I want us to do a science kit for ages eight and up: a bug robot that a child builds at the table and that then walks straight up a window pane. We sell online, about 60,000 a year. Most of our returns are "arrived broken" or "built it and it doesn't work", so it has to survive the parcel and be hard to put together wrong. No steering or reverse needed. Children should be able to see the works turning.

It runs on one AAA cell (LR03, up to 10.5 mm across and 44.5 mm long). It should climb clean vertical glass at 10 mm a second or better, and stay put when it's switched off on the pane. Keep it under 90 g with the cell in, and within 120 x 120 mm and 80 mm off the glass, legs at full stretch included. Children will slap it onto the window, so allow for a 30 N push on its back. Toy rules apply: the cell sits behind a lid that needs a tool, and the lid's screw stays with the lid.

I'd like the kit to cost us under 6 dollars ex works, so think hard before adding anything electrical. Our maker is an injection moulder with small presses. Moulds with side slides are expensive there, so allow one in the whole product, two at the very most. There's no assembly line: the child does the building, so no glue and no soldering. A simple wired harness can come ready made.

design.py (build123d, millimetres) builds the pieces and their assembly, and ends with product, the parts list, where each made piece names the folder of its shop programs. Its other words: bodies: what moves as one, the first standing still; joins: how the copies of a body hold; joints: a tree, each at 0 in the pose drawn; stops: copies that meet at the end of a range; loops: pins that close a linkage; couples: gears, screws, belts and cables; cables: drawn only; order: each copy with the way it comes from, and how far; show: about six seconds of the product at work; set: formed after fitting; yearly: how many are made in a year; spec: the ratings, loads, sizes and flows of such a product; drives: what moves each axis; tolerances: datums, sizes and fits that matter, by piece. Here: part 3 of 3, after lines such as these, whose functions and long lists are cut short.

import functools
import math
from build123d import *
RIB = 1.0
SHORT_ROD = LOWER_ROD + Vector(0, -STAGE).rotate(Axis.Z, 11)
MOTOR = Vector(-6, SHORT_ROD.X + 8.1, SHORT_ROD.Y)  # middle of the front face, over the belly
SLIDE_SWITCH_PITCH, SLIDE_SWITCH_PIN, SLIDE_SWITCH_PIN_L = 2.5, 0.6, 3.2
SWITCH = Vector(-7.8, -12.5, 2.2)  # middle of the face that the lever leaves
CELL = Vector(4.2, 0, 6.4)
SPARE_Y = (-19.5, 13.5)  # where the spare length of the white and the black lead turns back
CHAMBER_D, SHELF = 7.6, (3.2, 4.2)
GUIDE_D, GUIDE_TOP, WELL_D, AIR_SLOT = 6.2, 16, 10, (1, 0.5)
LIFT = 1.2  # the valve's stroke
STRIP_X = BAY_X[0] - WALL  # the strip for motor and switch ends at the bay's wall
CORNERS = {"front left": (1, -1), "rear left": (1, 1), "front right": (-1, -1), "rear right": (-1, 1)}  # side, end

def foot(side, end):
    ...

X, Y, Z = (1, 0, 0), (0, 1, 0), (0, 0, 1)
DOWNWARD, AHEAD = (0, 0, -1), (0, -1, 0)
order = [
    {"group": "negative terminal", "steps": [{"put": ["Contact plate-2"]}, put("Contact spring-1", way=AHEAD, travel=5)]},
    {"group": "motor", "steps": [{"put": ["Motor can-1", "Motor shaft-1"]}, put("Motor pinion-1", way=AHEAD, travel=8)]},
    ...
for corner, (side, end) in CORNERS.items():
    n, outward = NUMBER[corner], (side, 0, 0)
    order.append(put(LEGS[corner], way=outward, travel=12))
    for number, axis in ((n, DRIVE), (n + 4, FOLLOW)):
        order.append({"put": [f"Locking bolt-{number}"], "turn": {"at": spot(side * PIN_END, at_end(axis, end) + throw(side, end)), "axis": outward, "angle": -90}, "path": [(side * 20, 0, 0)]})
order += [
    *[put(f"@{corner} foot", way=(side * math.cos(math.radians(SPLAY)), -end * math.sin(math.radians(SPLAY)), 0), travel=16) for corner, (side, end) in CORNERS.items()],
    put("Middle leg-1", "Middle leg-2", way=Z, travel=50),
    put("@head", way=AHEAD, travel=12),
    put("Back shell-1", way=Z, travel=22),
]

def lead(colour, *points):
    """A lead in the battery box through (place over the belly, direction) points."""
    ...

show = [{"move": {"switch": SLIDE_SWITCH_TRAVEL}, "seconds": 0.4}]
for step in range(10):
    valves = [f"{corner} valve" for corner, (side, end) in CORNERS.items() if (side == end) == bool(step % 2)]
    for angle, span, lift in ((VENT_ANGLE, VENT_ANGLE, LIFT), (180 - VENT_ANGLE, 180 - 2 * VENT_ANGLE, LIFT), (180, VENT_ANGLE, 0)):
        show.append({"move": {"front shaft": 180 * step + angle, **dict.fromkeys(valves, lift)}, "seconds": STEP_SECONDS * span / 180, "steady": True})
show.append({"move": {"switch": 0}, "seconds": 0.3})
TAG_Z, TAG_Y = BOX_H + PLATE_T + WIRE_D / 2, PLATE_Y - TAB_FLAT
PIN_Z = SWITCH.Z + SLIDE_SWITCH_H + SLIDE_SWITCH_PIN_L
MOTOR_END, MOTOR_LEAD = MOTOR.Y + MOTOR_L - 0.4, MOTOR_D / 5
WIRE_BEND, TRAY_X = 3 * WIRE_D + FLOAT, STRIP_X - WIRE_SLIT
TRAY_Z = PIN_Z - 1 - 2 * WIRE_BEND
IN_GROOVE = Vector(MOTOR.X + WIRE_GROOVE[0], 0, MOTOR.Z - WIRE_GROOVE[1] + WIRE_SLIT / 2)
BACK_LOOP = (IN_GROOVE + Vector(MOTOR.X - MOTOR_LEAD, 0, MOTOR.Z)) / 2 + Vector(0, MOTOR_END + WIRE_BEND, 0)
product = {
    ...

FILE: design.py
    # 0.16 mN m at 0.25 A and 13900 rpm, 0.56 mN m stalled, through 253 to 1 at 60%; at 1.2 V it stalls at 67 mN m.
    # The weight on a wall asks 3 mN m, and a change of feet 45 to 60 for a tenth of a second, with friction 0.15 at the cranks.
    "drives": [{"joint": "front shaft", "by": ["Motor can-1", "Motor shaft-1"], "rated": 0.024, "peak": 0.085, "speed": 329, "brake": False}],
    # One rail: the AAA cell, 1.5 V, 0.25 A running and 0.8 A at most. Red lead: positive plate to the switch, which is the only stop.
    # White lead: switch to motor, in the groove under it. Black lead: motor to the negative plate and its spring. No board, sensor or fuse:
    # motor and cell limit a stall to 1.2 W, and the plate's ribs keep a reversed cell off the positive dimple.
    # The harness comes wired. The white lead drops through the cradle's slit into its groove, and the motor then slides in over it from the tail.
    # For that the white lead is cut to 70 and the black one to 37; their spare lies beside the switch and on the bay's roof.
    "cables": [
        lead("red", ((CELL.X, -TAG_Y, TAG_Z), Y), ((0, -19.5, TAG_Z), (-1, 0.3, 0)), ((SWITCH.X, SWITCH.Y - SLIDE_SWITCH_PITCH, PIN_Z), DOWNWARD)),
        lead("white", ((SWITCH.X + 0.2, SWITCH.Y, PIN_Z - 1), X), ((TRAY_X, SPARE_Y[0], PIN_Z - 1), AHEAD), ((TRAY_X, SPARE_Y[0] - WIRE_BEND, TRAY_Z + WIRE_BEND), DOWNWARD),
             ((TRAY_X, SPARE_Y[0], TRAY_Z), Y), ((TRAY_X, SHORT_ROD.X, TRAY_Z), Y), (IN_GROOVE + (0, MOTOR.Y, 0), Y), (IN_GROOVE + (0, MOTOR_END, 0), Y),
             (BACK_LOOP, (-0.6, 0, 0.8)), ((MOTOR.X - MOTOR_LEAD, MOTOR_END, MOTOR.Z), AHEAD)),
        lead("black", ((MOTOR.X + MOTOR_LEAD, MOTOR_END, MOTOR.Z), Y), ((STRIP_X, MOTOR_END + WIRE_BEND + 0.5, (MOTOR.Z + TAG_Z) / 2), (1, 0, 0.6)), ((0, MOTOR_END, TAG_Z), AHEAD),
             ((0, SPARE_Y[1], TAG_Z), AHEAD), ((WIRE_BEND, SPARE_Y[1] - WIRE_BEND, TAG_Z), X), ((2 * WIRE_BEND, SPARE_Y[1], TAG_Z), Y), ((CELL.X, TAG_Y, TAG_Z), Y)),
    ],
    "order": order,
    "show": show,
    "spec": {
        "grams": 65,
        "volts": 1.5,
        "watts": 0.4,
        "loads": [{"on": "Back shell-1", "newtons": 30, "way": DOWNWARD}],  # a hand presses it onto the glass
        "flows": [
            {"of": "air", "bar": 0.1, "bore": 0.2, "in": foot(*CORNERS[corner]).position + (0, 0, SHELF[0]), "out": (foot(*CORNERS[corner]) * Pos(0, GUIDE_D / 2 + RIB, GUIDE_TOP + 0.5)).position,
             "open": {f"{corner} valve": LIFT}, "shut": {f"{corner} valve": 0}} for corner in CORNERS
        ],
    },
}
